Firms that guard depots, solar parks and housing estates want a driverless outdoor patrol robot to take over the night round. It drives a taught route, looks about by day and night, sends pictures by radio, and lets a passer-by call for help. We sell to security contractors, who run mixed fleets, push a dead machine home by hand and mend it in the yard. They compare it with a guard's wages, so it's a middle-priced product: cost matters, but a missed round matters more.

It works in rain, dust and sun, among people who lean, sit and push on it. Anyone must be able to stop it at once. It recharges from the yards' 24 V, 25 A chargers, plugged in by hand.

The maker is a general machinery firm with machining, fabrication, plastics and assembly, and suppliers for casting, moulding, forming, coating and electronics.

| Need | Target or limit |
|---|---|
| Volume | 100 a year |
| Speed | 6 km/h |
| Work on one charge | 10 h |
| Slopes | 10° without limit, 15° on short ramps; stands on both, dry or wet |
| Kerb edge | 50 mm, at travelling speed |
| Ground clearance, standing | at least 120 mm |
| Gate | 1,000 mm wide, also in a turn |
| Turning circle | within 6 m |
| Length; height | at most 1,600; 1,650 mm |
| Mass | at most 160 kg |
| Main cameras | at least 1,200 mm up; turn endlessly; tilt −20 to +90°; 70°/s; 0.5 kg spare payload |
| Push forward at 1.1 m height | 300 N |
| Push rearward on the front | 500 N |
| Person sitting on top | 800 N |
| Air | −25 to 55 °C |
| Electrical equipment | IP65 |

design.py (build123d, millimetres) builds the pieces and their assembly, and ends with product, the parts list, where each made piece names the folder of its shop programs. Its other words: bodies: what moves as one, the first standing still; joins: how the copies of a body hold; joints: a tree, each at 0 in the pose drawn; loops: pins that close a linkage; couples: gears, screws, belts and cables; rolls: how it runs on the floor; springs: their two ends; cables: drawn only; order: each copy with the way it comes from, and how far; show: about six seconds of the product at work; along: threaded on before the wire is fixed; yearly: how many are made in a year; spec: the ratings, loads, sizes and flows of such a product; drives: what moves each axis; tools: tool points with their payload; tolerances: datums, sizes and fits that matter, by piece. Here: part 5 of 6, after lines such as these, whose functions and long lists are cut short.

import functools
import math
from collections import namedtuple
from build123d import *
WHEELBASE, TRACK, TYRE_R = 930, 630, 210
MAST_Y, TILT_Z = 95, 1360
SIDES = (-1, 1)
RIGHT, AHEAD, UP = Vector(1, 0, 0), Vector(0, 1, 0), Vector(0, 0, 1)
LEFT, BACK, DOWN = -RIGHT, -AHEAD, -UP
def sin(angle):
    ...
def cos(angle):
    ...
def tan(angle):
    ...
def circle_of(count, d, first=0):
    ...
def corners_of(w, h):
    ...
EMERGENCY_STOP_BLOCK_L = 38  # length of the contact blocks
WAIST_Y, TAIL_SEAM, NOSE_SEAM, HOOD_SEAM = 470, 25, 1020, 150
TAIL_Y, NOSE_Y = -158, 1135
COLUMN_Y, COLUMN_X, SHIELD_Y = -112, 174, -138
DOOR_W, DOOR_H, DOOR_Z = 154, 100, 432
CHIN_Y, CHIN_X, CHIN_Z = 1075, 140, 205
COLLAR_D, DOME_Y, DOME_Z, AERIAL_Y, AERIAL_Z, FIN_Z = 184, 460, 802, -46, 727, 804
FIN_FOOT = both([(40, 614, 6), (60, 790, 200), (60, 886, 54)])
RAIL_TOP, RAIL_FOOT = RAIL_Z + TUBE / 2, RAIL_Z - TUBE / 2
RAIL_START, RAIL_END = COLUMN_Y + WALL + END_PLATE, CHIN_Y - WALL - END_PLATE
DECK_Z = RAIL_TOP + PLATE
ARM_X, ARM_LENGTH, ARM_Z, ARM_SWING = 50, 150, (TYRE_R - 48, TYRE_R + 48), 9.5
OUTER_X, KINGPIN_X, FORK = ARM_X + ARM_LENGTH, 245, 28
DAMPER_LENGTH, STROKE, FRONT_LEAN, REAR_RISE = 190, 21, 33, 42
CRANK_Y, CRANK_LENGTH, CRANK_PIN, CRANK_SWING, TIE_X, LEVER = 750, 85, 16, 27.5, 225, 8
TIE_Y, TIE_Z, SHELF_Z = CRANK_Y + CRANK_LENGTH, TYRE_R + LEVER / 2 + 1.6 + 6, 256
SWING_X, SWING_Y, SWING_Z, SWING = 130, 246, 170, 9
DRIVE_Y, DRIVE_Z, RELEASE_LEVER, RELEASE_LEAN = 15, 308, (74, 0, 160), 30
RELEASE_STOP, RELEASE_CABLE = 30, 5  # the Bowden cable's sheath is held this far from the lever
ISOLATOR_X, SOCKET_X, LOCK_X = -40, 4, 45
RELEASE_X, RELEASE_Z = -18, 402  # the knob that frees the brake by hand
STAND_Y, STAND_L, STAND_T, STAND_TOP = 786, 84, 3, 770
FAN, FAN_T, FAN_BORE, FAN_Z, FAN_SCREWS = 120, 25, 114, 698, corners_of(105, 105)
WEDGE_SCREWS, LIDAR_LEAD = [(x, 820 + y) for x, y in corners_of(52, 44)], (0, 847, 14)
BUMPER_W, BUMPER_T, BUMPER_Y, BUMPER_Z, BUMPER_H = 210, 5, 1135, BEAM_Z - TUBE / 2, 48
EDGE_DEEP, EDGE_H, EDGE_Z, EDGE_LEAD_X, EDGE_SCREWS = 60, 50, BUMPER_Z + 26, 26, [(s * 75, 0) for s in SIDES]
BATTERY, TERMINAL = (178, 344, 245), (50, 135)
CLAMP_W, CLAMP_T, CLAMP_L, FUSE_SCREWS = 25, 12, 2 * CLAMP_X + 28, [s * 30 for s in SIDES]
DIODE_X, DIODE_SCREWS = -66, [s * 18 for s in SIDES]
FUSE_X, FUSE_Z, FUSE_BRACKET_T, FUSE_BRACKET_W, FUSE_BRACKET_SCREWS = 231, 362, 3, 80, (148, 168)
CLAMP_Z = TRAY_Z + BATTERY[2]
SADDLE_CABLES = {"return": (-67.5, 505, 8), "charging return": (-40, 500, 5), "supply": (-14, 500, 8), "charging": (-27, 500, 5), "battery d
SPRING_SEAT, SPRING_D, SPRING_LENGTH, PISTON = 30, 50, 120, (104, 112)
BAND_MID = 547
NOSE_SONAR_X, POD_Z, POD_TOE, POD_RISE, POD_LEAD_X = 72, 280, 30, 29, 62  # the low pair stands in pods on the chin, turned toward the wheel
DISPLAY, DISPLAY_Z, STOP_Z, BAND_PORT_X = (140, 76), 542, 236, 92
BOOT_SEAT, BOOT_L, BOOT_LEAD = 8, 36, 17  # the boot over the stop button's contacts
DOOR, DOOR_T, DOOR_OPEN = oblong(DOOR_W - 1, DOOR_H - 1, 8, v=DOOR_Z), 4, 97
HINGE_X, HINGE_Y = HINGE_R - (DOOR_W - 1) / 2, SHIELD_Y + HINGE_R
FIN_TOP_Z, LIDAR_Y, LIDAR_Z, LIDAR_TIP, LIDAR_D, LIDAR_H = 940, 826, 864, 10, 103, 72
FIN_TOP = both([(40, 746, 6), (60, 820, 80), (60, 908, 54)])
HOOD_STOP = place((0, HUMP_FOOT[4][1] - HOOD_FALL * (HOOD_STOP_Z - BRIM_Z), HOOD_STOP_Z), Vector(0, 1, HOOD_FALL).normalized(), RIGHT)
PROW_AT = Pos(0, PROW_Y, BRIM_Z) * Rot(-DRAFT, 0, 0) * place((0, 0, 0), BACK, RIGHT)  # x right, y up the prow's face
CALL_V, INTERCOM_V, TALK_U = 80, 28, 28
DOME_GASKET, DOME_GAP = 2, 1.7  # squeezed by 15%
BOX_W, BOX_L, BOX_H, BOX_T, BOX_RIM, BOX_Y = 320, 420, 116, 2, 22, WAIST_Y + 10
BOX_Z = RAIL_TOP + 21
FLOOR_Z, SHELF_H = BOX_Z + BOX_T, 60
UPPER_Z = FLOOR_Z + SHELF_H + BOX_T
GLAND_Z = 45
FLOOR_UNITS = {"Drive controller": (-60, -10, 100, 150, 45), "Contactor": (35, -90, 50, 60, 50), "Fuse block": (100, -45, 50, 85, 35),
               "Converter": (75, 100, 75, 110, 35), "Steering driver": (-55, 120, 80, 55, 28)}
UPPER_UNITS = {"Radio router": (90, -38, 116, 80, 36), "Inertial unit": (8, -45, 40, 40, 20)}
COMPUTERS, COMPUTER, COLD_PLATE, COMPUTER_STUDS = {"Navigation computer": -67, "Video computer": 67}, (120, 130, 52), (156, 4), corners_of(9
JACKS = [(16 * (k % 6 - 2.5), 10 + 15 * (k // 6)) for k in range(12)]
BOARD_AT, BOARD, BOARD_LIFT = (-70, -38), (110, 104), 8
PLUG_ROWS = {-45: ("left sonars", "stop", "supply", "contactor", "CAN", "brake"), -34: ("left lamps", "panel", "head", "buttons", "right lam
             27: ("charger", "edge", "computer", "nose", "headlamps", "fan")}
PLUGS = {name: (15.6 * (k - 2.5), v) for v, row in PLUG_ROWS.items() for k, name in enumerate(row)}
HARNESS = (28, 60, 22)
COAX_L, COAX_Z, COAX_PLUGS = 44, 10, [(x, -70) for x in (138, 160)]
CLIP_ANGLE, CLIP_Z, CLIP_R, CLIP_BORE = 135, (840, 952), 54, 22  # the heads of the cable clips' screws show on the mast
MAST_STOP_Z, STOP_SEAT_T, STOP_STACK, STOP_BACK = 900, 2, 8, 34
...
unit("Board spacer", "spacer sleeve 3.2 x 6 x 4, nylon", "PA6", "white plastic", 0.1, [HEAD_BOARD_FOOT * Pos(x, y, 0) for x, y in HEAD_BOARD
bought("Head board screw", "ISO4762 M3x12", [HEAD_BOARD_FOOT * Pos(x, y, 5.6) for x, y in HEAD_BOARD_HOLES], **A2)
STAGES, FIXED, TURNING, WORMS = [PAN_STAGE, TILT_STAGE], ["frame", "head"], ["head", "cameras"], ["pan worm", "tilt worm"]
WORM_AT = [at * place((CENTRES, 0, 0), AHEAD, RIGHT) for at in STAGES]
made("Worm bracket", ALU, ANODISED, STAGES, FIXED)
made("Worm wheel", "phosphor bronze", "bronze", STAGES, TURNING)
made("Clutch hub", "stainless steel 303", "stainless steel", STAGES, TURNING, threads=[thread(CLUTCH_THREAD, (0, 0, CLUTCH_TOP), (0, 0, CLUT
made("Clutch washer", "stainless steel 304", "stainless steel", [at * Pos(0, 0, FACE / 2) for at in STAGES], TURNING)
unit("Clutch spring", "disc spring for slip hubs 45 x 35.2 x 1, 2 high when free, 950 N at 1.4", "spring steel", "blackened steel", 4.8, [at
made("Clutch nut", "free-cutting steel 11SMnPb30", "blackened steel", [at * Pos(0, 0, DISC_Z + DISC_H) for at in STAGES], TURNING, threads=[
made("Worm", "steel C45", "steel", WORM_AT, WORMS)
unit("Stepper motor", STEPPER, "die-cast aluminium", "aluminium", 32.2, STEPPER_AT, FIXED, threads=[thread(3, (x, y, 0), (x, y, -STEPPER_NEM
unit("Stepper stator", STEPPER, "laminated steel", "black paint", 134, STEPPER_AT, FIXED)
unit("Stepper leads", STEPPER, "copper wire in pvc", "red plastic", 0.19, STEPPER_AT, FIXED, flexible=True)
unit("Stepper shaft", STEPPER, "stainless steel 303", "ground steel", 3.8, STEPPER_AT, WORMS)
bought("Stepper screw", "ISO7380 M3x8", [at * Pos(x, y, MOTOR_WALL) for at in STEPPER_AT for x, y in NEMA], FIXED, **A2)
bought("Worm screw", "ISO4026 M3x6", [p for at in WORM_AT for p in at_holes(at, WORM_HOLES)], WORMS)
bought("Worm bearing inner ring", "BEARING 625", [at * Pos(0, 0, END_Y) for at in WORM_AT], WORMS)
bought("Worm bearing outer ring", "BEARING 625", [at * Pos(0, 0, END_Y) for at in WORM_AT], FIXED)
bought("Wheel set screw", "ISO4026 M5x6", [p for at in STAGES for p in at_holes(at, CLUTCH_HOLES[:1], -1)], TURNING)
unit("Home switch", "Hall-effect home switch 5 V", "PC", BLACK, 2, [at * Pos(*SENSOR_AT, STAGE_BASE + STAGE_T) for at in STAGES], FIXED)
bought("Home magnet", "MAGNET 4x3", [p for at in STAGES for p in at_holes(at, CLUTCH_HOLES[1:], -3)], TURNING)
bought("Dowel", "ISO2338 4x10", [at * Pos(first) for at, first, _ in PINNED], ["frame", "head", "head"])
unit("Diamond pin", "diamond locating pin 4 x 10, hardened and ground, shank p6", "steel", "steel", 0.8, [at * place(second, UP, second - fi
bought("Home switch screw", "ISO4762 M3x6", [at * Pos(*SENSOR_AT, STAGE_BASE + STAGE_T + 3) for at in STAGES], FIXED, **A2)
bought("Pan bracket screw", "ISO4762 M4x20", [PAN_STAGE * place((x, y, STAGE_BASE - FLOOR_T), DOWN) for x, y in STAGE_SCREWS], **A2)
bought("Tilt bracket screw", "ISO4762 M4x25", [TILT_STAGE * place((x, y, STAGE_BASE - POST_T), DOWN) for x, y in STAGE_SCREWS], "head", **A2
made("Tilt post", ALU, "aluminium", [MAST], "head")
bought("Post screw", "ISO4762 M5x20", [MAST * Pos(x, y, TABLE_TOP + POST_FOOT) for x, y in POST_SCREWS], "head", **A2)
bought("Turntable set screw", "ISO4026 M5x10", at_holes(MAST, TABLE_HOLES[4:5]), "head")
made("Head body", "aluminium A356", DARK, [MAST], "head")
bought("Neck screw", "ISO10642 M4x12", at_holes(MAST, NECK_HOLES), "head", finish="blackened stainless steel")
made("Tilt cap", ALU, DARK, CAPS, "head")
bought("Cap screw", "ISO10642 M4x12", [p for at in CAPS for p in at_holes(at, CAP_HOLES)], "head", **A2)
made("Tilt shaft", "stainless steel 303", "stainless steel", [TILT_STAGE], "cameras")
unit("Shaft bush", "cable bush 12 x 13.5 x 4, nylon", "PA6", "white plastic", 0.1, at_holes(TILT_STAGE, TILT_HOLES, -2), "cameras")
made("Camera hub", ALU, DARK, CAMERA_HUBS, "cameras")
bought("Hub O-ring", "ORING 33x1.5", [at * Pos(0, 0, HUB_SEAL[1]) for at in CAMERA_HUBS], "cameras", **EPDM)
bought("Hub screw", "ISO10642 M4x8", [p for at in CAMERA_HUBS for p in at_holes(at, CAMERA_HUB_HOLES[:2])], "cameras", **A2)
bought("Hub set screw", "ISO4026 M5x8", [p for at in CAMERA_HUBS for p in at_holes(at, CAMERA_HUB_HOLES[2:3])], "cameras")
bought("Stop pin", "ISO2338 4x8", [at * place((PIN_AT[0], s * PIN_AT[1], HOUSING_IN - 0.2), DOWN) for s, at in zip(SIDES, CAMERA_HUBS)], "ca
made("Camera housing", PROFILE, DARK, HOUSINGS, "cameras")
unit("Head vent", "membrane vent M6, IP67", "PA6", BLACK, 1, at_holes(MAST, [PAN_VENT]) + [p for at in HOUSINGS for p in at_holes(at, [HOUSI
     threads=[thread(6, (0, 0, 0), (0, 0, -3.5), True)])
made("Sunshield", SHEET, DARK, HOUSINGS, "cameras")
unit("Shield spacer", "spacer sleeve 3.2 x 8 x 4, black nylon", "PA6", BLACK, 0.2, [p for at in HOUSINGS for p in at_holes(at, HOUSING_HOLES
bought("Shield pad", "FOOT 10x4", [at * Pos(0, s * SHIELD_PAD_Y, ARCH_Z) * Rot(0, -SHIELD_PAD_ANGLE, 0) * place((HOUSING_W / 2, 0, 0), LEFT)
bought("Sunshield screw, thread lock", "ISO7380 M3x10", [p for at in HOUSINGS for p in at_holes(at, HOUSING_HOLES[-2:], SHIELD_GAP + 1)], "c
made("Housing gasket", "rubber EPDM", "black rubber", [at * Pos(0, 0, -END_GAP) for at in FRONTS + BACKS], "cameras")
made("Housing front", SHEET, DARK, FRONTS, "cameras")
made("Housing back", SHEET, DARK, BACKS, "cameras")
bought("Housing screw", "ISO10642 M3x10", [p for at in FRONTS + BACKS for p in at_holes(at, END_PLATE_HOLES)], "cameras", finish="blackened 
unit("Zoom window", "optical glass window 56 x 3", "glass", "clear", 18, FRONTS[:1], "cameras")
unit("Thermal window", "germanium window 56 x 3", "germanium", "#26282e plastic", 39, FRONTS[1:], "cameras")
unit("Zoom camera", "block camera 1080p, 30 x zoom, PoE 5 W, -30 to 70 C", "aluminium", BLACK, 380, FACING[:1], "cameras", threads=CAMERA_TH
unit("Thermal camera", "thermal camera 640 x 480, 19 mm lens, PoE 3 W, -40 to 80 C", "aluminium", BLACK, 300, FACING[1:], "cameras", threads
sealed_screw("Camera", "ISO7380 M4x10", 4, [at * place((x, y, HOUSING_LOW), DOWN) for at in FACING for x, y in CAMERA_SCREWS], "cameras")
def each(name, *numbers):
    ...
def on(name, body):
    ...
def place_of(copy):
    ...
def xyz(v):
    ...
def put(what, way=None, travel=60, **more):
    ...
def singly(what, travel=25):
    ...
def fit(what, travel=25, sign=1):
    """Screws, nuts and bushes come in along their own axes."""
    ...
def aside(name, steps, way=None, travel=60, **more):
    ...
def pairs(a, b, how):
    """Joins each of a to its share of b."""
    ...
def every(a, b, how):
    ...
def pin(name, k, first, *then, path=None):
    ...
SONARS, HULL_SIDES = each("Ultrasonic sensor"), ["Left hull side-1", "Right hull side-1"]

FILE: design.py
JOINS = (every("Lower rail", each("Bulkhead") + ["Suspension plate-1", "Battery tray-1"], "weld")  # TIG fillet welds throughout
         + every("Upper rail", each("Bulkhead") + each("Suspension plate") + ["Tail plate-1", "Nose plate-1", "Mast deck-1", "Lidar stand-1"], "weld") + pairs("Lidar shelf", "Lidar stand", "weld")
         + every("Front beam", "Suspension plate", "weld") + every("Tower web", each("Suspension plate") + ["Front beam-1"], "weld")
         + pairs("Frame brace", "Lower rail", "weld") + pairs("Frame brace", "Upper rail", "weld") + every("Frame brace", ["Bulkhead-2", "Suspension plate-1"], "weld")
         + every("Steering shelf", ["Bulkhead-2", "Suspension plate-1"], "weld")
         + every(each("Outer cheek") + each("Inner cheek"), ["Bulkhead-1"], "weld") + pairs("Inner cheek", "Upper rail", "weld") + every("Battery tray", "Bulkhead", "weld")
         + pairs("Clinch nut M6", 2 * (2 * ["Bulkhead-1"] + 2 * ["Bulkhead-2"]) + 2 * ["Battery tray-1"], "press")
         + pairs("Clinch nut M5", ["Tail plate-1", "Nose plate-1"], "press") + pairs("Rivet nut", 2 * each("Upper rail") + 2 * each("Lower rail") + 2 * each("Mast"), "crimp")
         + pairs("Wishbone", "Long sleeve", "weld") + pairs("Wishbone", each("Short sleeve")[:4], "weld") + pairs("Trailing arm", ["Short sleeve-5", "Floating sleeve-1"], "weld")
         + pairs("Trailing arm", "Cross tube", "weld") + pairs("Damper lug", "Cross tube", "weld") + pairs("Knuckle", "Steering arm", "weld") + pairs("Knuckle", "Stub axle", "weld")
         + pairs("Pivot bush", each("Long sleeve") + each("Short sleeve") + each("Floating sleeve") + each("Knuckle"), "press") + pairs("Hub bearing outer ring", "Front hub", "press")
         + pairs("Battery pad", "Bulkhead", "glue") + pairs("Display glass", "Display bezel", "glue") + pairs("Hub cap", "Rim", "press")  # the caps clip in
         + pairs("Rod sleeve", "Clamp rod", "press") + pairs("Terminal boot", "Battery", "press") + pairs("Cable saddle", ["Bulkhead-1"], "glue") + pairs("Mast grommet", "Mast", "glue")
         + pairs("Floor grommet", "Pan floor", "press") + pairs("Shaft bush", "Tilt shaft", "glue") + pairs("Box gasket", "Box rim", "glue")
         + pairs("Harness plug", 4 * ["Mast deck-1"] + ["Upper rail-2"], "glue") + pairs("Coaxial plug", "Mast deck", "glue") + pairs("Lidar grommet", "Lidar shelf", "snap") + pairs("Hood cushion", "Lidar wedge", "glue")
         + pairs("Bow cushion", "Hood bow", "glue") + pairs("Collar seal", "Mast", "press")
         + pairs("Tail tongue", "Tail", "glue") + pairs("Nose tongue", "Nose", "glue") + pairs("Hood landing", "Hood", "glue") + pairs(["Deck landing-1", "Seam tape-1"], "Rear deck", "glue")
         + pairs("Side ledge", HULL_SIDES, "glue") + pairs("Tail ledge", "Tail", "glue") + pairs("Nose ledge", "Nose", "glue") + pairs("Hood seal", "Hood landing", "glue") + pairs("Deck seal", "Deck landing", "glue")
         + pairs("Door hinge", "Tail", "glue") + pairs("Hinge pin", "Door hinge", "glue") + pairs("Door lock", "Service door", "glue") + pairs("Stop boot", "Stop riser", "press")
         + pairs("Box corner", "Electronics box", "weld") + pairs("Box rim", "Electronics box", "weld")  # sealed seams, all round
         + pairs("Clinch nut M4", "Box rim", "press") + pairs("Fuse bracket nut", "Fuse bracket", "press") + pairs("Computer stud", "Box lid", "press") + pairs("Board standoff", "Electronics deck", "press")
         + pairs("Chevron lens", HULL_SIDES, "glue") + pairs("Red lens", HULL_SIDES, "glue") + pairs("Lamp module", [f"{n} lens-{k}" for k in (1, 2) for n in ("Chevron", "Red")], "glue")
         + pairs(SONARS[:4], HULL_SIDES, "glue") + pairs(SONARS[4:5] + ["Display bezel-1", "Stop riser-1"], "Tail", "glue") + pairs(SONARS[5:7] + each("Sonar pod") + ["Port camera-5"], "Nose", "glue")
         + pairs(SONARS[7:], "Sonar pod", "glue")
         + pairs("Panel peg", "Side panel", "glue") + pairs("Peg grommet", HULL_SIDES, "snap") + pairs("Panel peg", each("Peg grommet", 2, 1, 4, 3, 5, 6, 7, 8), "snap")
         + pairs("Hood leg", "Hood", "glue") + pairs("Deck post", "Rear deck", "glue") + pairs("Insert", each("Hood leg") + each("Deck post"), "press")  # the inserts are melted in
         + pairs(["Right hood insert-1", "Left hood insert-1"], "Hood", "glue") + pairs("Call bezel", "Rear deck", "glue")
         + pairs(each("Stop seat") + each("Stop backing"), "Mast", "glue")
         + pairs(["Mast foot-1", "Mast cap-1"], "Mast", "weld") + pairs("Camera ring", "Ring flange", "weld") + every("Ring gusset", ["Camera ring-1", "Ring flange-1"], "weld")
         + pairs(each("Port camera")[:4] + each("Port lamp"), "Camera ring", "glue") + pairs(each("Head bearing outer ring", 1, 3), ["Pan floor-1", "Tilt cap-1"], "glue")
         + pairs("Head bearing inner ring", ["Pan spindle-1", "Tilt shaft-1"], "press") + pairs("Lip seal", ["Pan deck-1", *each("Tilt cap")], "press")
         + pairs("Worm bearing outer ring", "Worm bracket", "glue") + pairs("Worm bearing inner ring", "Worm", "glue")  # retaining compound
         + every("Rotor sleeve", ["Slip ring rotor-1", "Pan spindle-1"], "press")
         + pairs(each("Dowel") + each("Diamond pin"), 2 * ["Pan floor-1", "Tilt post-1", "Turntable-1"], "press") + pairs("Home magnet", "Clutch hub", "glue")
         + pairs("Shield pad", "Camera housing", "glue") + pairs("Stop pin", "Camera hub", "press") + pairs(["Zoom window-1", "Thermal window-1"], "Housing front", "glue"))


def frame_steps():
    weldment = (put("Bulkhead-1") + put("Lower rail", DOWN, 40) + put("Inner cheek-1", BACK) + put("Inner cheek-2", BACK) + put("Outer cheek", BACK) + put("Bulkhead-2", UP, 40)
                + put("Battery tray", UP, 310) + put("Suspension plate-1", AHEAD) + put("Steering shelf", UP, 250) + put("Front beam", AHEAD) + put("Suspension plate-2", AHEAD, 150)
                + put("Tower web", UP, 310) + put("Upper rail", UP) + put("Frame brace-1", LEFT) + put("Frame brace-2", RIGHT)
                + put("Tail plate", BACK) + put("Nose plate", AHEAD) + put("Mast deck", UP) + put("Lidar stand", UP) + put("Lidar shelf", UP))
    return (weldment + fit("Clinch nut M6", 10) + fit("Clinch nut M5", 10) + fit(each("Rivet nut")[:8]) + fit("Battery pad") + put("Cable saddle", BACK)
            + put("Belly plate", DOWN) + fit("Belly screw")
            + put("Crush sleeve-1", AHEAD, 70) + put("Crush sleeve-2", AHEAD, 35) + put("Bumper", DOWN, 90) + fit("Bumper bolt", 60) + fit("Bumper nut", 15) + fit("Safety edge") + fit("Edge screw"))


def damper_steps(k, spring, *path):
    steps = put([f"Damper body-{k}", f"Damper rod-{k}", f"Bump stop-{k}"]) + fit([spring], DAMPER_LENGTH) + fit(each("Preload ring", k), 60)
    return aside(f"damper {k}", steps, path=list(path))


def rear_steps():
    axle = (put("Cross tube") + put(each("Damper lug", 2, 3), UP) + put("Trailing arm-1", LEFT) + put("Trailing arm-2", RIGHT) + put(each("Damper lug", 1, 4), UP) + fit(["Short sleeve-5", "Floating sleeve-1"], 35)
            + fit(on("Pivot bush", "swing arm"), 12) + put(["Transaxle case", "Drive motor", "Drive brake", "Drive encoder", "Half shaft"], BACK, 120) + fit("Axle bolt", 40) + fit("Axle bolt nut", 16))
    steps = aside("rear axle", axle, DOWN, 260, path=[[0, -40, 0], [0, 0, -260]])
    for k in (1, 2):
        steps += pin(PINS[1], 6 + k, 6) + damper_steps(2 + k, f"Rear spring-{k}", [0, -35, 35], [200 * SIDES[k - 1], 0, 0]) + pin(PINS[1], 8 + k, 6) + pin(PINS[1], 10 + k, 6, [0, 60, 0], [0, 0, -150])
        steps += fit(each("Rear hub", k), 90) + fit(each("Axle washer", 2 + k), 35) + fit(each("Axle nut", 2 + k), 35)
    return steps


def front_steps(k, side):
    out, steps = RIGHT * side, []
    for n in (2 * k - 1, 2 * k):
        arm = put(f"Wishbone-{n}") + put(f"Long sleeve-{n}", -out, 30) + put(f"Short sleeve-{n}", out, 30) + fit(on("Pivot bush", ARMS[n - 1]), 12)
        steps += aside(ARMS[n - 1], arm, out, 120) + pin(PINS[0], n + k - 1, 0)
    steps += put(f"Upright-{k}", out) + pin(PINS[1], 3 * k - 2, 6) + pin(PINS[1], 3 * k - 1, 6) + damper_steps(k, f"Front spring-{k}", [100 * side, 0, 30])
    steps += put(each("Damper spacer", 2 * k - 1, 2 * k), out, 70) + pin(PINS[0], 3 * k, 0, path=[[0, -195, 0], [150 * side, 0, 0]]) + pin(PINS[1], 3 * k, 6)
    knuckle = put(f"Knuckle-{k}") + put(f"Stub axle-{k}", out) + put(f"Steering arm-{k}", BACK) + fit(on("Pivot bush", KNUCKLE_BODIES[k - 1]), 12)
    bearing = lambda n: [f"Hub bearing inner ring-{n}", f"Hub bearing outer ring-{n}"]
    hub = put(f"Front hub-{k}") + put(bearing(2 * k - 1), -out, 20) + put(f"Hub spacer-{k}", out) + put(bearing(2 * k), out, 35)
    steps += aside(KNUCKLE_BODIES[k - 1], knuckle, out) + pin(PINS[2], k, 18) + aside(f"front hub {k}", hub, out, 90) + fit(each("Axle washer", k), 35) + fit(each("Axle nut", k), 35)
    tie = put(f"Tie rod-{k}")
    for n, way in ((2 * k - 1, -out), (2 * k, out)):
        tie += aside(f"rod end {n}", put([f"Rod end-{n}", f"Rod end ball-{n}"]) + put(f"Jam nut-{n}", -way), way, 25)
    ends = (2 * k - 1, 2 * k)
    return steps + put(each("Ball washer", *ends), UP, 15) + aside(TIES[k - 1], tie, UP, 20) + put(each("Ball screw", *ends), path=[[0, 0, 75], [400 * side, 0, 0]]) + fit(each("Ball nut", *ends), 20)


def panel_steps(*names):
    return [step for name in names for step in put(name, PLACES[name][0].z_axis.direction) + fit(PANEL_NUT[name], 50)]


def power_steps():
    deck = put("Electronics deck") + fit("Board standoff", 12, -1) + put(list(UPPER_UNITS), UP) + fit("Unit screw, thread lock") + put("Vehicle board", UP) + fit("Board screw")
    tub = put("Electronics box") + put("Box corner", UP, 120) + put("Box rim", UP) + fit("Clinch nut M4", 10) + fit("Cable gland") + fit("Gland nut", 12) + put([*FLOOR_UNITS, "Deck pillar"], UP, 150)
    tub += fit("Floor washer") + fit("Floor screw, thread lock") + fit("Box vent") + fit("Vent nut", 12)
    lid = put("Box lid") + fit("Computer stud", 20, -1) + fit("Heat sink") + fit("Sink washer") + fit("Sink screw, thread lock") + put(list(COMPUTERS), DOWN) + fit("Computer nut", 60)
    return (put("Battery-1", LEFT, 330) + put("Battery-2", RIGHT, 330) + put("Rod sleeve-1", LEFT) + put("Rod sleeve-2", RIGHT)
            + put("Battery clamp", path=[[0, 0, 5], [540, 0, 0]]) + aside("fuse bracket", put("Fuse bracket") + fit("Fuse bracket nut", 10), RIGHT, 150) + fit("Fuse bracket screw", 70)
            + fit("Main fuse", 100) + put("Charge diode", UP) + fit("Fuse screw", 70)
            + fit("Clamp rod", 300) + fit("Clamp nut") + fit("Terminal boot") + panel_steps("Brake release", "Isolator switch", "Charging socket") + fit("Rubber mount") + aside("box", tub, UP) + fit("Mount washer", 150) + fit("Mount screw, thread lock", 150)
            + aside("deck", deck, UP, 100) + fit("Pillar screw, thread lock", 90) + put("Box gasket", UP) + fit("Lid spacer") + aside("lid", lid, UP, 80) + fit("Lid screw")
            + fit("Loudspeaker") + fit("Braking resistor") + put("Fan", path=[[0, -10, 0], [0, 0, 160]]) + fit("Stand screw") + put(["Harness plug", "Coaxial plug"], UP))


def body_steps():
    deck = (put("Rear deck") + put("Deck post", DOWN) + fit(each("Insert")[4:], 15) + put("Deck landing", DOWN, 90) + put(["Deck seal", "Seam tape"], DOWN) + put(["Radio antenna", "Antenna base"], UP)
            + put("Antenna plate", DOWN) + fit(each("Antenna nut", 2)) + fit("Call bezel") + panel_steps("Call button", "Intercom camera", "Intercom speaker"))
    nuts = [step for nut in each("Mast nut") for step in put(nut, path=[[0, 0, -105], [0, round(60 - place_of(nut).position.Y), 0], [-320, 0, 0]])]
    steps = aside("mast", put("Mast foot") + put("Mast", UP) + put("Mast cap", UP) + fit("Mast grommet") + fit(each("Rivet nut")[8:]), UP) + fit("Mast bolt", 35) + nuts
    for k in (1, 2):
        steps += aside(f"bow {k}", put(f"Hood bow-{k}") + put(f"Bow cushion-{k}", UP), path=[[0, -13, 0], [0, 0, 150]])
    steps += (fit("Bow washer") + fit("Bow screw") + put("Mast collar", UP, 340) + fit("Collar screw", 15) + put("Collar seal", UP, 280)
              + aside("rear deck", deck, UP, 540) + fit("Deck screw"))
    for k, side in enumerate(SIDES, 1):
        inside = [[-70 * side, 0, 0], [0, 0, 200]]  # by hand, through the mast's open top
        steps += fit(each("Stop seat", k)) + put(f"Stop backing-{k}", path=inside) + fit(each("Mast stop button", k), 60) + put(PANEL_NUT["Mast stop button"][k - 1], path=inside)
    for k in (1, 2):
        steps += put(f"Cable clip-{k}", path=[xyz(Vector(-cos(CLIP_ANGLE), -sin(CLIP_ANGLE)) * CLIP_R), [0, 0, 200]]) + fit(each("Clip screw", k))
    tail = put("Tail") + put("Tail tongue", AHEAD) + put("Tail ledge", UP) + put("Display bezel", BACK) + put("Display glass", BACK) + fit(SONARS[4:5], 25, -1) + panel_steps("Power button", "Microphone")
    tail += put("Stop riser", BACK) + put(["Stop button", "Stop button head"], BACK) + put("Stop button nut", AHEAD) + put("Stop button contacts", AHEAD) + put("Stop boot", AHEAD)
    door = put("Door hinge") + put("Service door", BACK) + put("Hinge pin", UP, 100)
    nose = put("Nose") + put("Nose tongue", BACK) + put("Nose ledge", UP) + fit(SONARS[5:7], 25, -1) + fit(each("Port camera", 5), 35) + panel_steps("Headlamp")
    for k, sonar in enumerate(SONARS[7:], 1):
        nose += aside(f"sonar pod {k}", put(f"Sonar pod-{k}") + fit([sonar], 55, -1), AHEAD)
    steps += (aside("tail", tail, BACK, 220) + fit("Tail washer", 40) + fit("Tail screw", 40) + aside("door", door, BACK)
              + put(["Door lock", "Lock cam"], BACK, turn={"at": xyz(LOCK_AT.position), "axis": xyz(BACK), "angle": 90})
              + aside("nose", nose, path=[[0, 70, 0], [0, 0, 450]]) + fit("Nose washer") + fit("Nose screw"))
    for k, side in enumerate(SIDES, 1):
        flank = (put(HULL_SIDES[k - 1]) + put([f"Chevron lens-{k}", f"Red lens-{k}"], LEFT * side) + fit(each("Lamp module", 2 * k - 1, 2 * k)) + fit(SONARS[2 * k - 2:2 * k], 25, -1)
                 + fit(each("Peg grommet")[4 * k - 4:4 * k], 12) + put(f"Side ledge-{k}", UP))
        steps += (put(f"{NAMES[side].title()} well liner", path=[[0, 0, -12], [200 * side, 0, 0]]) + fit(each("Liner screw", 2 * k - 1, 2 * k))
                  + aside(f"hull side {k}", flank, RIGHT * side, 250) + fit(each("Hull washer")[4 * k - 4:4 * k]) + fit(each("Hull screw")[4 * k - 4:4 * k]))
    lidar = put("Lidar wedge") + fit("Hood cushion", 60) + fit("Lidar") + fit("Lidar washer", 70) + fit("Lidar screw", 70)
    hood = (put("Hood") + put("Hood leg", DOWN) + fit(each("Insert")[:4], 15) + put("Hood landing", DOWN, 170) + put("Hood seal", DOWN) + put("Right hood insert", (1, 1, 0.5)) + put("Left hood insert", (-1, 1, 0.5))
            + fit("Dome gasket") + put("Satellite antenna", UP) + fit("Antenna washer") + fit(each("Antenna nut", 1)) + put("Fin", UP) + fit("Fin screw") + fit("Fin cover") + fit("Fin cover screw")
            + panel_steps("Hood stop button"))
    lean = [0, FIN_TOP[2][1] - FIN_FOOT[2][1], FIN_TOP_Z - FIN_Z]
    steps += fit("Lidar grommet", 12) + aside("lidar", lidar, UP) + fit("Wedge screw") + aside("hood", hood, path=[lean, [0, 0, 130], [0, 200, 0]]) + fit("Hood washer") + fit("Hood screw")
    for k, side in enumerate(SIDES, 1):
        steps += aside(f"side panel {k}", put(f"Side panel-{k}") + put(each("Panel peg")[4 * k - 4:4 * k], LEFT * side), RIGHT * side)
    return steps


def stage_steps(k):
    """The bracket with its motor and worm."""
    back = -WORM_AT[k - 1].z_axis.direction
    motor = put([f"Stepper {part}-{k}" for part in ("motor", "stator", "leads", "shaft")]) + fit(each("Worm", k)) + fit(each("Worm screw", k), 10)
    return (put(f"Worm bracket-{k}") + put([f"Worm bearing inner ring-{k}", f"Worm bearing outer ring-{k}"], back) + fit(each("Home switch", k), 45) + fit(each("Home switch screw", k), 45)
            + aside(f"worm motor {k}", motor, back) + fit(on("Stepper screw", FIXED[k - 1]), 15))


def head_steps():
    """Each bearing is pressed on its shaft by the inner ring; the outer ring then slides into its seat."""
    bearing = lambda n: [f"Head bearing inner ring-{n}", f"Head bearing outer ring-{n}"]
    pins = lambda k: fit(each("Dowel", k) + each("Diamond pin", k))
    clutch = lambda k: put(f"Clutch hub-{k}") + [step for name in ("Worm wheel", "Clutch washer", "Clutch spring", "Clutch nut") for step in fit(each(name, k))]
    wheel = lambda k, shaft: (put(shaft) + aside(f"clutch {k}", clutch(k), -STAGES[k - 1].z_axis.direction, 140 if k == 2 else 55)
                              + fit(each("Wheel set screw", k), 12) + fit(each("Home magnet", k), 12))
    helix = math.pi * MODULE * TEETH / tan(HELIX)
    steps = (put("Pan floor") + fit("Floor grommet") + fit("Foot O-ring") + fit(each("Head vent", 1)) + pins(1)
             + aside("pan drive", stage_steps(1), UP) + fit("Pan bracket screw") + put("Board spacer", UP) + put("Pan-tilt board", UP) + fit("Head board screw")
             + aside("pan spindle", wheel(1, "Pan spindle") + put(bearing(1), DOWN) + put(bearing(2), UP, 80), UP, 60, lead=helix, at=[0, MAST_Y, 0]) + put("Pan tube", UP, 110)
             + aside("pan deck", put("Pan deck") + put("Deck O-ring", DOWN) + put("Wave spring-1", DOWN) + put("Lip seal-1", UP), UP, 70) + fit("Tie screw", 80)
             + aside("slip ring", put(["Slip ring", "Slip ring rotor"]) + put("Rotor sleeve", UP), DOWN) + fit("Slip ring screw") + put("Head socket", DOWN) + fit("Socket screw")
             + put("Shaft O-ring-1", UP) + put("Turntable", UP) + fit("Turntable set screw") + fit("Neck O-ring") + pins(3)
             + aside("tilt post", put("Tilt post") + pins(2), UP) + fit("Post screw") + aside("tilt drive", stage_steps(2), RIGHT) + fit("Tilt bracket screw", 30)
             + put("Head body", UP, 150) + fit("Neck screw")
             + aside("tilt shaft", wheel(2, "Tilt shaft") + fit("Shaft bush") + put(bearing(4), RIGHT), RIGHT, 210, lead=helix, at=[0, MAST_Y, TILT_Z]) + put(bearing(3), LEFT))
    for k, side in enumerate(SIDES, 1):
        out, two, four = RIGHT * side, (2 * k - 1, 2 * k), range(4 * k - 3, 4 * k + 1)
        camera, window = ("Zoom camera", "Zoom window") if k == 1 else ("Thermal camera", "Thermal window")
        housing = (put(f"Camera housing-{k}") + aside(f"hub {k}", put(f"Camera hub-{k}") + put(f"Hub O-ring-{k}", out), -out) + fit(each("Hub screw", *two))
                   + put(f"Stop pin-{k}", -out) + fit(each("Shield pad", *two), 25, -1) + fit(each("Shield spacer", *two)) + put(f"Sunshield-{k}", UP, 100)
                   + fit(each("Sunshield screw, thread lock", *two)) + fit(each("Head vent", 1 + k)))
        steps += (aside(f"tilt cap {k}", put(f"Tilt cap-{k}") + put(f"Cap O-ring-{k}", -out) + put("Bearing shim" if k == 1 else "Wave spring-2", -out) + put(f"Lip seal-{1 + k}", out), out)
                  + fit(each("Cap screw", *four)) + put(f"Shaft O-ring-{1 + k}", out) + aside(f"housing {k}", housing, out)
                  + fit(each("Hub set screw", k), 100) + put(camera, AHEAD, 160) + fit(each("Camera washer", *two)) + fit(each("Camera screw, thread lock", *two))
                  + fit(each("Housing gasket", k, k + 2)) + aside(f"front {k}", put(f"Housing front-{k}") + put(window, AHEAD), AHEAD)
                  + put(f"Housing back-{k}", BACK) + fit(each("Housing screw", *four, *(n + 8 for n in four))))
    ring = put("Ring flange") + put("Camera ring", DOWN) + put("Ring gusset", DOWN) + fit(each("Port camera")[:4] + each("Port lamp"), 35)
    return aside("camera ring", ring, UP) + fit("Ring screw", 160) + aside("pan-tilt head", steps + fit("Head plug"), UP) + singly("Head washer", 40) + singly("Head bolt", 40)


ORDER = (frame_steps() + rear_steps() + put(["Steering motor", "Steering shaft"], UP, 330) + fit("Steering motor screw") + put("Steering crank", DOWN, 80) + fit("Crank washer") + fit("Crank screw, thread lock")
         + front_steps(1, -1) + front_steps(2, 1) + power_steps() + body_steps() + head_steps())
for k in range(1, 5):
    ORDER += put([f"Tyre-{k}", f"Rim-{k}"], HUBS[k - 1].z_axis.direction, 180) + fit(on("Wheel bolt", WHEELS[k - 1]), 70) + fit(each("Hub cap", k), 70)


# ---------------------------------------------------------------- joints
def joint(name, parent, child, at, axis, kind="hinge", **more):
    return {"name": name, "type": kind, "on": parent, "moves": child, "at": xyz(at), "axis": xyz(axis), **more}


JOINTS = [joint("rear swing", "frame", "swing arm", (0, SWING_Y, SWING_Z), RIGHT, range=[-SWING, SWING]),
          joint("steering", "frame", "steering crank", (0, CRANK_Y, TYRE_R), UP, range=[-CRANK_SWING, CRANK_SWING]),
          joint("pan", "frame", "head", (0, MAST_Y, TABLE_Z), UP), joint("tilt", "head", "cameras", (0, MAST_Y, TILT_Z), RIGHT, range=list(TILT_RANGE)),
          joint("door lock", "service door", "door lock", LOCK_AT.position, BACK, holds_by=["Door lock-1", "Lock cam-1"]),
          joint("service door", "frame", "service door", (HINGE_X, HINGE_Y, DOOR_Z), DOWN, range=[0, DOOR_OPEN], after={"door lock": 90}, holds_by="hand"),
          *(joint(worm, parent, worm, at.position, at.z_axis.direction) for worm, parent, at in zip(WORMS, FIXED, WORM_AT))]
LOOPS = []
for k, s in enumerate(SIDES):
    side, (lower, upper), upright, knuckle = NAMES[s], ARMS[2 * k:2 * k + 2], UPRIGHTS[k], KNUCKLE_BODIES[k]
    JOINTS += [joint(f"rear {side} wheel", "swing arm", REAR_WHEELS[k], (s * TRACK / 2, 0, TYRE_R), RIGHT),
               joint(f"{side} suspension", "frame", lower, (s * ARM_X, WHEELBASE, ARM_Z[0]), BACK * s, range=[-ARM_SWING, ARM_SWING]),
               joint(upper, "frame", upper, (s * ARM_X, WHEELBASE, ARM_Z[1]), BACK * s, range=[-ARM_SWING, ARM_SWING]),
               joint(upright, lower, upright, (s * OUTER_X, WHEELBASE, ARM_Z[0]), BACK * s, range=[-ARM_SWING, ARM_SWING]),
               joint(f"{side} kingpin", upright, knuckle, (s * KINGPIN_X, WHEELBASE, TYRE_R), UP), joint(f"front {side} wheel", knuckle, FRONT_WHEELS[k], (s * TRACK / 2, WHEELBASE, TYRE_R), RIGHT),
               joint(TIES[k], "steering crank", TIES[k], (s * CRANK_PIN, TIE_Y, TIE_Z), RIGHT, "ball")]
    LOOPS += [{"between": [upper, upright], "at": [s * OUTER_X, WHEELBASE, ARM_Z[1]], "axis": xyz(AHEAD)}, {"between": [TIES[k], knuckle], "type": "ball", "at": [s * TIE_X, TIE_Y, TIE_Z], "axis": xyz(UP)}]
for damper, at, carrier in zip(DAMPERS, DAMPER_AT, UPRIGHTS + 2 * ["swing arm"]):
    top, eye = (at * Pos(0, 0, DAMPER_LENGTH)).position, at.y_axis.direction
    JOINTS += [joint(damper, "frame", damper, top, eye), joint(damper + " stroke", damper, damper + " rod", at.position, at.z_axis.direction, "slide", range=[-STROKE, STROKE])]
    LOOPS.append({"between": [damper + " rod", carrier], "at": xyz(at.position), "axis": xyz(eye)})
COILS = [{"copy": copy, "from": [damper, xyz((at * Pos(0, 0, SPRING_SEAT + SPRING_LENGTH)).position)], "to": [damper + " rod", xyz((at * Pos(0, 0, SPRING_SEAT)).position)]}
         for copy, damper, at in zip(each("Front spring") + each("Rear spring"), DAMPERS, DAMPER_AT)]
BODIES = {}
for name in PLACES:
    for copy, body in zip(each(name), BODY_OF[name]):
        BODIES.setdefault(body, []).append(copy)


# ---------------------------------------------------------------- tolerances
def held_to(position, size, *points):
    return [{"at": xyz(at), "size": size, "position": position} for at in points]


# Every link between a worm and its wheel is held close: together they stray 0.07 each way, of the 0.13 that the mesh has.
CLOSE = {"Pan floor": held_to(0.02, "H7", *((x, y, PAN_FLOOR - 2) for x, y in STAGE_DOWELS)) + held_to(0.03, "H7", (0, 0, PAN_FLOOR - 3)),
         "Worm bracket": held_to(0.02, "H7", *((x, y, STAGE_BASE + 2) for x, y in STAGE_DOWELS)) + held_to(0.05, "H7", (CENTRES, END_Y + 2, 0), (CENTRES, MOTOR_Y + 2, 0)),
         "Tilt post": held_to(0.02, "H7", *((x, y, TABLE_TOP + 3) for x, y in POST_DOWELS)) + held_to(0.04, "H7", *((STAGE_BASE - 3, y, TILT_Z + z) for y, z in STAGE_DOWELS)),
         "Turntable": held_to(0.02, "H7", *((x, y, TABLE_TOP - 3) for x, y in POST_DOWELS)) + held_to(0.03, "h6", (TABLE_D / 2, 0, TABLE_Z + 3)),
         "Head body": held_to(0.05, "H7", (0, 0, TABLE_Z + 3), *((s * (BARREL_X - 4), 0, TILT_Z) for s in SIDES)),
         "Tilt cap": held_to(0.03, "H7", (0, 0, CAP_IN + 3)) + held_to(0.03, "h6", (END_BORE / 2, 0, BARREL_X - 0.7)),
         "Clutch hub": held_to(0.03, "H7", (0, 0, 0)) + held_to(0.03, "h6", (0, CLUTCH_SEAT / 2, 0)),
         "Worm wheel": held_to(0.03, "H7", (0, 0, 0))}
TOLERANCES = {name: {"general": "ISO 2768-mK", "features": features} for name, features in CLOSE.items()}


# ---------------------------------------------------------------- cables
# Rails
#   24 V battery: two batteries in series (29.2 V at full charge), 60 A main fuse, isolator; the return ends on the fuse block's negative bus.
#   Charging, 25 A: socket, diode (so the pins are dead when bare), 30 A fuse. Below 0 C the batteries warm themselves from the charger first.
#   24 V drive, 60 A: isolator, contactor, then drive controller (70 A peak), and steering driver through the fuse block's second feed (10 A).
#     The controller's logic lives on a key lead (5 A) from the fuse block's unswitched feed. On a reset it charges both drivers' 2700 uF from there through 47 ohm,
#     and after 0.5 s the contactor closes on less than 1 V. Its chopper puts what full or cold batteries refuse into the resistor (28.8 V, 415 W).
#   24 V control: taken before the contactor, so that the computers run through a stop; fuse block, vehicle board (5 A) and converter (10 A).
#   12 V, 12 A: converter to both computers and the router, 90 W together; the navigation computer feeds the inertial unit.
#   48 V PoE, 60 W: the router's booster feeds lidar, loudspeaker and the eight cameras, 37 W together; each ring camera feeds its infrared lamp.
#   12 V, 2 A and 5 V, 1 A: regulators on the vehicle board, for side lamps, sonars, display and logic.
# Stop chain, in copper: the four stop buttons, in series, feed the head (3 A fuse), the chain (0.5 A fuse) and, through either of two relays, contactor coil and brake.
#   The chain runs through the charging socket's interlock and the safety edge to the run relay's coil (10 mA) and the drive controller's forward-enable input.
#   The back-off relay is fed ahead of the edge and closed by the controller's reverse output: with the edge pressed the robot can only reverse, and the cameras still turn.
#   So each button cuts drive, steering, pan and tilt and drops the brake, the edge does so but for the head, and the robot can't drive off with the charger's plug in.
#   Both coils discharge into 40 V suppressors, so that the brake closes in 30 ms. A knob behind the tail door frees it by hand.
#   The vehicle board reads the second contact of each, the contactor's auxiliary contact and the rail's voltage, and closes the chain again only on a reset.
# Drivers and inputs
#   Drive motor and its encoder: drive controller (CAN). Brake: "brake" output of the vehicle board, 24 V 0.8 A; it closes by its spring.
#   Steering motor and its encoder: steering driver (CAN). The batteries' gauges are on the same bus.
#   Pan and tilt steppers, 1 A a phase, and their home switches: pan-tilt board ("head" plug, 24 V and RS-485); tilt, its switch and both head cameras pass the slip ring.
#   Sonars and display: RS-485 chains of the vehicle board. Side lamps, headlamps and fan: its low-side outputs.
#   Call and power buttons: its inputs; at the power button it shuts the computers down and drops the converter's enable.
#   Microphone and intercom speaker: audio ports of the intercom camera.
# Sockets on the boards differ in family or number of ways unless their pins are alike.
# The head parts at its plug in the ring. Hull sides, tail, rear deck and nose each part from the frame at a harness plug; the hood's two leads have slack to lift it.
RED, BLUE, LOOM = "red rubber", "blue rubber", "black rubber"


def cable(d, finish, *route, bend=3.4):
    """A cable through corners, each rounded to bend x d; a body's name stands before the corners that it carries."""
    body, corners = "frame", []
    for item in route:
        if isinstance(item, str):
            body = item
        else:
            corners.append((body, Vector(item)))
    ways = [(b - a).normalized() for (_, a), (_, b) in zip(corners, corners[1:])]
    through = [(*corners[0], ways[0])]
    for (body, p), a, b in zip(corners[1:], ways, ways[1:]):
        run = max(bend * d * tan(a.get_angle(b) / 2), d)
        through += [(body, p - a * run, a), (body, p + b * run, b)]
    through.append((*corners[-1], ways[-1]))
    return {"d": d, "finish": finish, "through": [[body, [round(c, 1) for c in p], [round(c, 3) for c in way]] for body, p, way in through]}


LOOM_Z, BOARD_TOP = BOX_Z + GLAND_Z, UPPER_Z - BOX_T + BOARD_LIFT + 1.6


def gland(x, u=0, v=0, inside=300, outside=222):
    """The two corners of a straight run out through the gland at x, off its middle by u and v."""
    return [(x + u, y, LOOM_Z + v) for y in (inside, outside)]


def socket_of(name):
    return BOARD_AT[0] + PLUGS[name][0], BOX_Y + BOARD_AT[1] + PLUGS[name][1]


def plug(name):
    """From a plug of the vehicle board up and back over the edge of the deck."""
    x, y = socket_of(name)
    z = BOARD_TOP + (28 if PLUGS[name][1] == min(PLUG_ROWS) else 40)
    return [(x, y, BOARD_TOP), (x, y, z), (x, 355, z)]


def front_plug(name, k):
    """From a plug of the board's front row up, aside, and down past the deck's left edge, as the k-th of its bundle."""
    (x, y), side = socket_of(name), 2 * BOX_T + 2.5 - BOX_W / 2
    return [(x, y, BOARD_TOP), (x, y, 624 + 5 * k), (side, y + 5 * k, 624 + 5 * k), (side, y + 5 * k, 593 - 5 * k), (side, 590, 593 - 5 * k)]


def port(k):
    """From the router's k-th socket."""
    x, z = UPPER_UNITS["Radio router"][0] + JACKS[k][0], UPPER_Z + JACKS[k][1]
    return [(x, 406, z), (x, 352, z)]


def under_deck(k, x):
    """From the router's k-th socket down, and forward under the deck at x."""
    return [*port(k), (x, 352, 593), (x, 640, 593)]


def head_plug(name, z):
    x, y = HEAD_BOARD_AT[0] + HEAD_PLUGS[name][0], MAST_Y + HEAD_BOARD_AT[1] + HEAD_PLUGS[name][1]
    return [(x, y, PAN_FLOOR + 5.6), (x, y, z)]

def power_cables():
    x, z = BATTERY[0] / 2 + TERMINAL[0] - 9, CLAMP_Z + 8
    back, front, diode_z = WAIST_Y - TERMINAL[1], WAIST_Y + TERMINAL[1], CLAMP_Z + CLAMP_T + 13
    fuse = lambda v, top: [(FUSE_X + 12, WAIST_Y + v, height) for height in (FUSE_Z + 20, top)]
    through = lambda name, y: (SADDLE_CABLES[name][0], y, SADDLE_CABLES[name][1])
    over = lambda name: [through(name, 350), through(name, 270)]
    loop = lambda a, y, b: [a, (a[0], y, a[2]), (b[0], y, b[2]), b]
    return [cable(8, LOOM, (-x, front, z), (-70, front, z), (0, front - 25, z), (70, front, z), (x, front, z)),  # series link
            cable(8, RED, (x, back, z), (80, back, z), (80, 405, 460), *fuse(-15, 468)[::-1]),  # battery to fuse
            cable(8, RED, *fuse(-2, 477), (-14, 420, 477), *over("supply"), (ISOLATOR_X + 5, 170, DOOR_Z + 8), (ISOLATOR_X + 5, 0, DOOR_Z), (ISOLATOR_X + 5, -65, DOOR_Z)),  # fuse to isolator
            cable(8, RED, (18, 360, 560), (18, 325, 560), *gland(-72, -4.5, inside=315, outside=215), (-76.5, 215, DOOR_Z), (ISOLATOR_X - 5, 60, DOOR_Z), (ISOLATOR_X - 5, -65, DOOR_Z)),  # contactor to isolator
            cable(8, LOOM, (100, 392.5, 550), (100, 335, 550), *gland(-72, 4.5, inside=312, outside=215), through("return", 215), through("return", back - 3), (-67.5, back - 3, z), (-x, back - 3, z)),  # return
            cable(5, RED, *fuse(13, 468), (DIODE_X, 515, diode_z), (DIODE_X, WAIST_Y + 15, diode_z)),  # charging: fuse, diode, socket, and back
            cable(5, RED, (DIODE_X, WAIST_Y - 15, diode_z), (DIODE_X, 410, diode_z), *over("charging"), (SOCKET_X - 4, 170, DOOR_Z), (SOCKET_X - 4, -77, DOOR_Z)),
            cable(5, LOOM, (-x, back + 4, z), (-40, back + 4, z), through("charging return", back + 4), through("charging return", 270), (SOCKET_X + 4, 170, DOOR_Z), (SOCKET_X + 4, -77, DOOR_Z)),
            cable(3, LOOM, *plug("charger")[:2], (-115, 440, 640), (-115, 355, 640), *gland(-72, 0, -6.5, outside=228), (-60, 228, 445), (SOCKET_X, 120, DOOR_Z + 6), (SOCKET_X, -77, DOOR_Z + 6)),  # interlock
            cable(3, BLUE, (-75, 395, 575), (-75, 340, 575), *gland(-72, 0, 6.5, outside=228), through("battery data", 228), through("battery data", 385), (-53, 385, CLAMP_Z)),  # the batteries' gauges
            cable(3, BLUE, (-53, 550, CLAMP_Z), (-53, 550, 470), (53, 550, 470), (53, 550, CLAMP_Z)),
            cable(8, RED, *loop((50, 360, 548), 315, (-40, 395, 548))), cable(8, LOOM, *loop((86, 392.5, 546), 300, (-58, 395, 546))),  # drive controller
            cable(6, LOOM, (-100, 545, 575), (-100, 630, 575), *gland(-70, -4, -3, inside=665, outside=740), (-126, 765, LOOM_Z), (-126, STAND_Y + 18, LOOM_Z)),  # braking resistor
            cable(6, RED, *loop((18, 360, 578), 330, (118, 392.5, 566))), cable(5, RED, *loop((44, 360, 562), 338, (82, 392.5, 562))),  # the fuse block's two feeds
            cable(5, LOOM, (95, 477.5, 555), (95, 525, 555)),  # converter
            cable(5, RED, (82, 477.5, 562), (82, 497, 562), (20, 497, 562), (20, 600, 555), (-15, 600, 555)),
            cable(5, LOOM, (75, 468, 548), (10, 468, 548), (10, 585, 548), (-15, 585, 548)),  # steering driver
            cable(3, "green rubber", (125, 465, 552), (142, 465, 552), (142, 465, FLOOR_Z)),  # the box's bond to the negative bus
            cable(4, LOOM, (105, 535, 573), (105, 535, 590), (105, 676, 590), (105, 676, 620), (105, 630, 620)),  # 12 V to the computers, with slack to lift the lid by 100, and to the router
            cable(4, LOOM, (45, 535, 573), (45, 535, 587), (-50, 600, 585), (-50, 676, 588), (-50, 676, 618), (-50, 630, 618)),
            cable(4, LOOM, (105, 525, 565), (105, 500, 565), (153.5, 500, 565), (153.5, 365, 565), (142, 365, 617), (142, 402, 617)),
            *(cable(5, BLUE, *under_deck(k, x), (x, 676, 593), (x, 676, 634), (x, 630, 634)) for x, k in ((-30, 6), (28, 7))),  # router to computers
            cable(3, LOOM, (0, 415, 616), (0, 368, 616), (-8, 368, 592), (-16, 676, 592), (-16, 676, 616), (-16, 630, 616)),  # inertial unit
            cable(3, RED, (75, 440, 566), (-10, 440, 566)),  # the drive controller's key and precharge lead, from the fuse block's unswitched feed
            cable(4, LOOM, *plug("supply"), (108, 345, 563), (108, 392.5, 563)), cable(3, LOOM, *plug("contactor"), (34, 335, 582), (34, 360, 582)),
            cable(4, BLUE, *plug("CAN"), (-47.5, 355, 572), (-47.5, 395, 572)), cable(4, BLUE, (-55, 545, 555), (-55, 572.5, 555)),
            cable(4, BLUE, *front_plug("computer", 0)[:2], (-138, 480, 624), (-138, 660, 624), (-100, 660, 624), (-100, 630, 624)),
            cable(2, LOOM, *front_plug("computer", 1)[:4], (-153.5, 520, 588), (-100, 560, 588), (20, 560, 575), (37.5, 560, 565))]  # the converter's enable


def drive_cables():
    def to_axle(u, x, top):
        return [(72 + u, 211, 450), (x / 2 + 30, 150, 385), "swing arm", (x, DRIVE_Y, 415), (x, DRIVE_Y, DRIVE_Z + top)]
    motor = [cable(6.5, colour, (-90 + 6 * s, 395, 555), (-90 + 6 * s, 345, 555), *gland(72, -3.5, 3.4 * s, inside=318, outside=211), *to_axle(-3.5, 7 * s, 54)) for s, colour in zip(SIDES, (RED, LOOM))]
    return [*motor,  # 10 mm2 each
            cable(RELEASE_CABLE, LOOM, (RELEASE_X, RAIL_START + 22, RELEASE_Z), (RELEASE_X, 5, RELEASE_Z + 8), "swing arm",
                  *((DRIVE_AT[0] * Pos(RELEASE_LEVER)).position + RIGHT * run for run in (RELEASE_STOP + 15, 0)), bend=8),  # the hand release's Bowden cable
            cable(4, LOOM, *plug("brake"), *gland(72, 5, 3, outside=211), *to_axle(5, -140, 43)),
            cable(4, BLUE, (-25, 395, 560), (-25, 345, 560), *gland(72, 5, -3, outside=211), *to_axle(5, -165, 22)),  # encoder
            cable(6, LOOM, (-30, 627.5, 555), (-30, 645, 555), *gland(0, 3, inside=668, outside=CRANK_Y), (3, CRANK_Y, SHELF_Z + 204)),  # steering motor
            cable(4, BLUE, (-40, 627.5, 555), (-40, 645, 555), *gland(0, -4, inside=668, outside=CRANK_Y), (-4, CRANK_Y, SHELF_Z + 204))]  # its encoder


def side_cables(s):
    seats, z, side = circle_of(5, 11), BAND_MID, NAMES[s]
    (x, y), half, plug_z = SIDE_PLUG, HARNESS[1] / 2, DECK_Z + HARNESS[2] / 2
    feed = lambda name, k: [*plug(name), *gland(s * 120, s * seats[k][0], seats[k][1]), (s * (135 + 8 * k), y + 12 * k - 6, plug_z), (s * (x - half), y + 12 * k - 6, plug_z)]
    return [cable(4, BLUE, *feed(f"{side} sonars", 0)), cable(4, LOOM, *feed(f"{side} lamps", 1)),
            cable(4, BLUE, (s * (x + half), y - 6, plug_z), (s * 270, y - 6, plug_z), (s * 270, 170, z), (s * 315, 170, z), (s * 315, 132, z)),
            cable(4, BLUE, (s * 306, 125, z - 6), (s * 278, 130, z - 6), (s * 278, 810, z - 6), (s * 306, 815, z - 6)),
            cable(4, LOOM, (s * (x + half), y + 6, plug_z), (s * 262, y + 6, plug_z), (s * 262, 280, z), (s * 326, 280, z)),
            cable(4, LOOM, (s * 326, 320, z), (s * 295, 320, z), (s * 295, 600, z), (s * 326, 600, z))]


def rear_cables():
    """The left plug serves the tail, the right one the rear deck."""
    seats, (x, y), half = circle_of(5, 11), REAR_PLUG, HARNESS[1] / 2
    pins = [(u, DECK_Z + HARNESS[2] / 2 + v) for u, v in corners_of(14, 10)]
    feed = lambda s, k: [*gland(s * 120, s * seats[2 + k][0], seats[2 + k][1], outside=60), (s * (x + pins[k][0]), 5, pins[k][1]), (s * (x + pins[k][0]), y + half, pins[k][1])]
    lead = lambda s, k, run: [(s * (x + pins[k][0]), y - half - d, pins[k][1]) for d in (0, run)]
    rear_of = lambda u, v, depth, run=24: [(PROW_AT * Pos(u, v, -depth - d)).position for d in (run, 0)]
    band_port = lambda s: [(s * BAND_PORT_X, TAIL_Y + d, DISPLAY_Z) for d in (36, 22)]
    radio, z = [], DECK_Z + COAX_Z  # 4G and WLAN each have a 50 ohm coaxial lead and plug of their own
    for s, (u, v), seat in zip(SIDES, COAX_PLUGS, ((0, 0), seats[4])):
        radio += [cable(5, LOOM, (38, 402, 619 + 7 * s), (38, 360, 619 + 7 * s), *gland(120, *seat, outside=60), (u, 0, z), (u, v + COAX_L / 2, z)),
                  cable(5, LOOM, (u, v - COAX_L / 2, z), (u, -112, z), (u - 20, -105, 575), (3 * s, AERIAL_Y, 620 + 3 * s), (3 * s, AERIAL_Y, AERIAL_Z - 22))]
    return [cable(4, RED, *plug("stop"), *feed(-1, 1)),
            cable(4, RED, *lead(-1, 1, 15), (-150, -102, pins[1][1]), (-150, -102, 400), (0, -91.5, 330), (BOOT_AT * Pos(0, EMERGENCY_STOP_BLOCK_L / 2, -BOOT_LEAD)).position),
            cable(4, BLUE, *plug("panel"), *feed(-1, 0)), cable(4, BLUE, *lead(-1, 0, 16), (-30, -106, pins[0][1]), (-30, TAIL_Y + 26, pins[0][1])),
            cable(4, BLUE, (40, TAIL_Y + 26, 530), (40, -118, 530), (150, -118, 530), (150, -101, 490), (150, -101, 400), (12, -98, 322), (12, SHIELD_Y + 19, 322)),  # tail sonar
            cable(2.5, LOOM, *plug("buttons"), *feed(-1, 2)), cable(2.5, LOOM, *lead(-1, 2, 10), (-60, -116, DISPLAY_Z), *band_port(1)),  # power button
            cable(2.5, LOOM, *lead(-1, 3, 14), *band_port(-1)),  # microphone: tail, link, rear deck
            cable(2.5, LOOM, *((s * (x + pins[3][0]), y + half + d, pins[3][1]) for s, d in ((-1, 0), (-1, 14), (1, 14), (1, 0)))),
            cable(2.5, LOOM, *lead(1, 3, 14), (60, -80, 620), *rear_of(3, INTERCOM_V - 2, 18)),
            cable(2.5, LOOM, *rear_of(-3, INTERCOM_V - 2, 18, 14)[::-1], *rear_of(-TALK_U, INTERCOM_V, 18, 14)),  # intercom speaker
            cable(4, LOOM, *plug("buttons"), *feed(1, 0)), cable(4, LOOM, *lead(1, 0, 16), (95, -100, 600), (50, -70, 660), *rear_of(0, CALL_V, 33)),
            cable(4, BLUE, *port(11), *feed(1, 1)), cable(4, BLUE, *lead(1, 1, 16), (108, -100, 590), (45, -85, 640), *rear_of(0, INTERCOM_V + 3, 18, 30)),
            *radio]


def front_cables():
    z, (x, y), half, plug_z = BAND_MID, NOSE_PLUG, HARNESS[1] / 2, RAIL_TOP + HARNESS[2] / 2
    feed = lambda u, v: [*gland(70, u, v, inside=665, outside=870), (x + 2 * u, 925, plug_z + v), (x + 2 * u, y - half, plug_z + v)]
    lead = lambda u, v: [(x + 2 * u, y + half + d, plug_z + v) for d in (0, 20)]
    pod = lambda s, v: [(s * POD_LEAD_X, y, POD_Z + v) for y in (1038, CHIN_Y + 12.8)]
    return [cable(6, BLUE, *under_deck(0, -62), *gland(-70, 4, 3, inside=668, outside=810), (*LIDAR_LEAD[:2], 660), (*LIDAR_LEAD[:2], 823.5)),
            cable(5, LOOM, (15, 415, 610), (15, 365, 610), (-74, 360, 591), (-74, 640, 591), *gland(-70, -4, 4, inside=670, outside=738), (-74, 738, 715), (-150, 600, 715), (130, 560, 715),
                  (130, 380, 715), (0, 380, 715), (0, DOME_Y, 715), (0, DOME_Y, DOME_Z + DOME_GAP - 22)),  # satellite antenna, with its service loop
            cable(3, LOOM, *front_plug("fan", 1), *gland(-70, 4, -4, inside=660, outside=735), (-85, 750, 620), (-85, STAND_Y - 12, FAN_Z), (-FAN / 2, STAND_Y - 12, FAN_Z)),
            cable(4, RED, *front_plug("edge", 2), *gland(0, 0, 6, inside=660, outside=880), (EDGE_LEAD_X, 1005, 560), (EDGE_LEAD_X, 1005, EDGE_Z), (EDGE_LEAD_X, BUMPER_Y, EDGE_Z)),
            cable(4, BLUE, *under_deck(8, 74), *gland(70, 4, 4, inside=668, outside=740), (131, 765, 620), (131, 765, 690), (131, STAND_Y + 18, 690)),  # loudspeaker
            cable(4, BLUE, *under_deck(9, 66), *feed(-4, 4)), cable(4, BLUE, *lead(-4, 4), (0, 1085, z), (0, NOSE_Y - 23, z)),  # nose camera
            cable(4, LOOM, *front_plug("headlamps", 3), *feed(-4, -4)), cable(4, LOOM, *lead(-4, -4), (70, 1036, 522), (85, 1030, 440), (85, CHIN_Y - 20, 440)),
            cable(4, LOOM, (79, CHIN_Y - 20, 440), (79, 1038, 440), (-85, 1038, 440), (-85, CHIN_Y - 20, 440)),
            cable(4, BLUE, *front_plug("nose", 4), *feed(4, -4)), cable(4, BLUE, *lead(4, -4), (100, 1058, 535), (86, 1085, z), (86, NOSE_Y - 19, z)),  # the nose's sonars, in a chain
            cable(4, BLUE, (58, NOSE_Y - 19, z), (58, 1095, z), (-58, 1095, z - 8), (-58, NOSE_Y - 19, z - 8)),
            cable(4, BLUE, (-86, NOSE_Y - 19, z), (-86, 1095, z), (-148, 1055, 530), (-148, 1050, 470), (-100, 1038, 340), *pod(-1, 3)),
            cable(4, BLUE, *pod(-1, -3)[::-1], *pod(1, -3)),
            cable(4, RED, *plug("stop"), (50, 352, 593), (50, 640, 593), *gland(70, inside=668, outside=830), (80, 840, 700), (80, 905, 700),
                  *((HOOD_STOP * Pos(0, 0, -STOP_BACK - run)).position for run in (26, 0)))]  # the hood's stop button
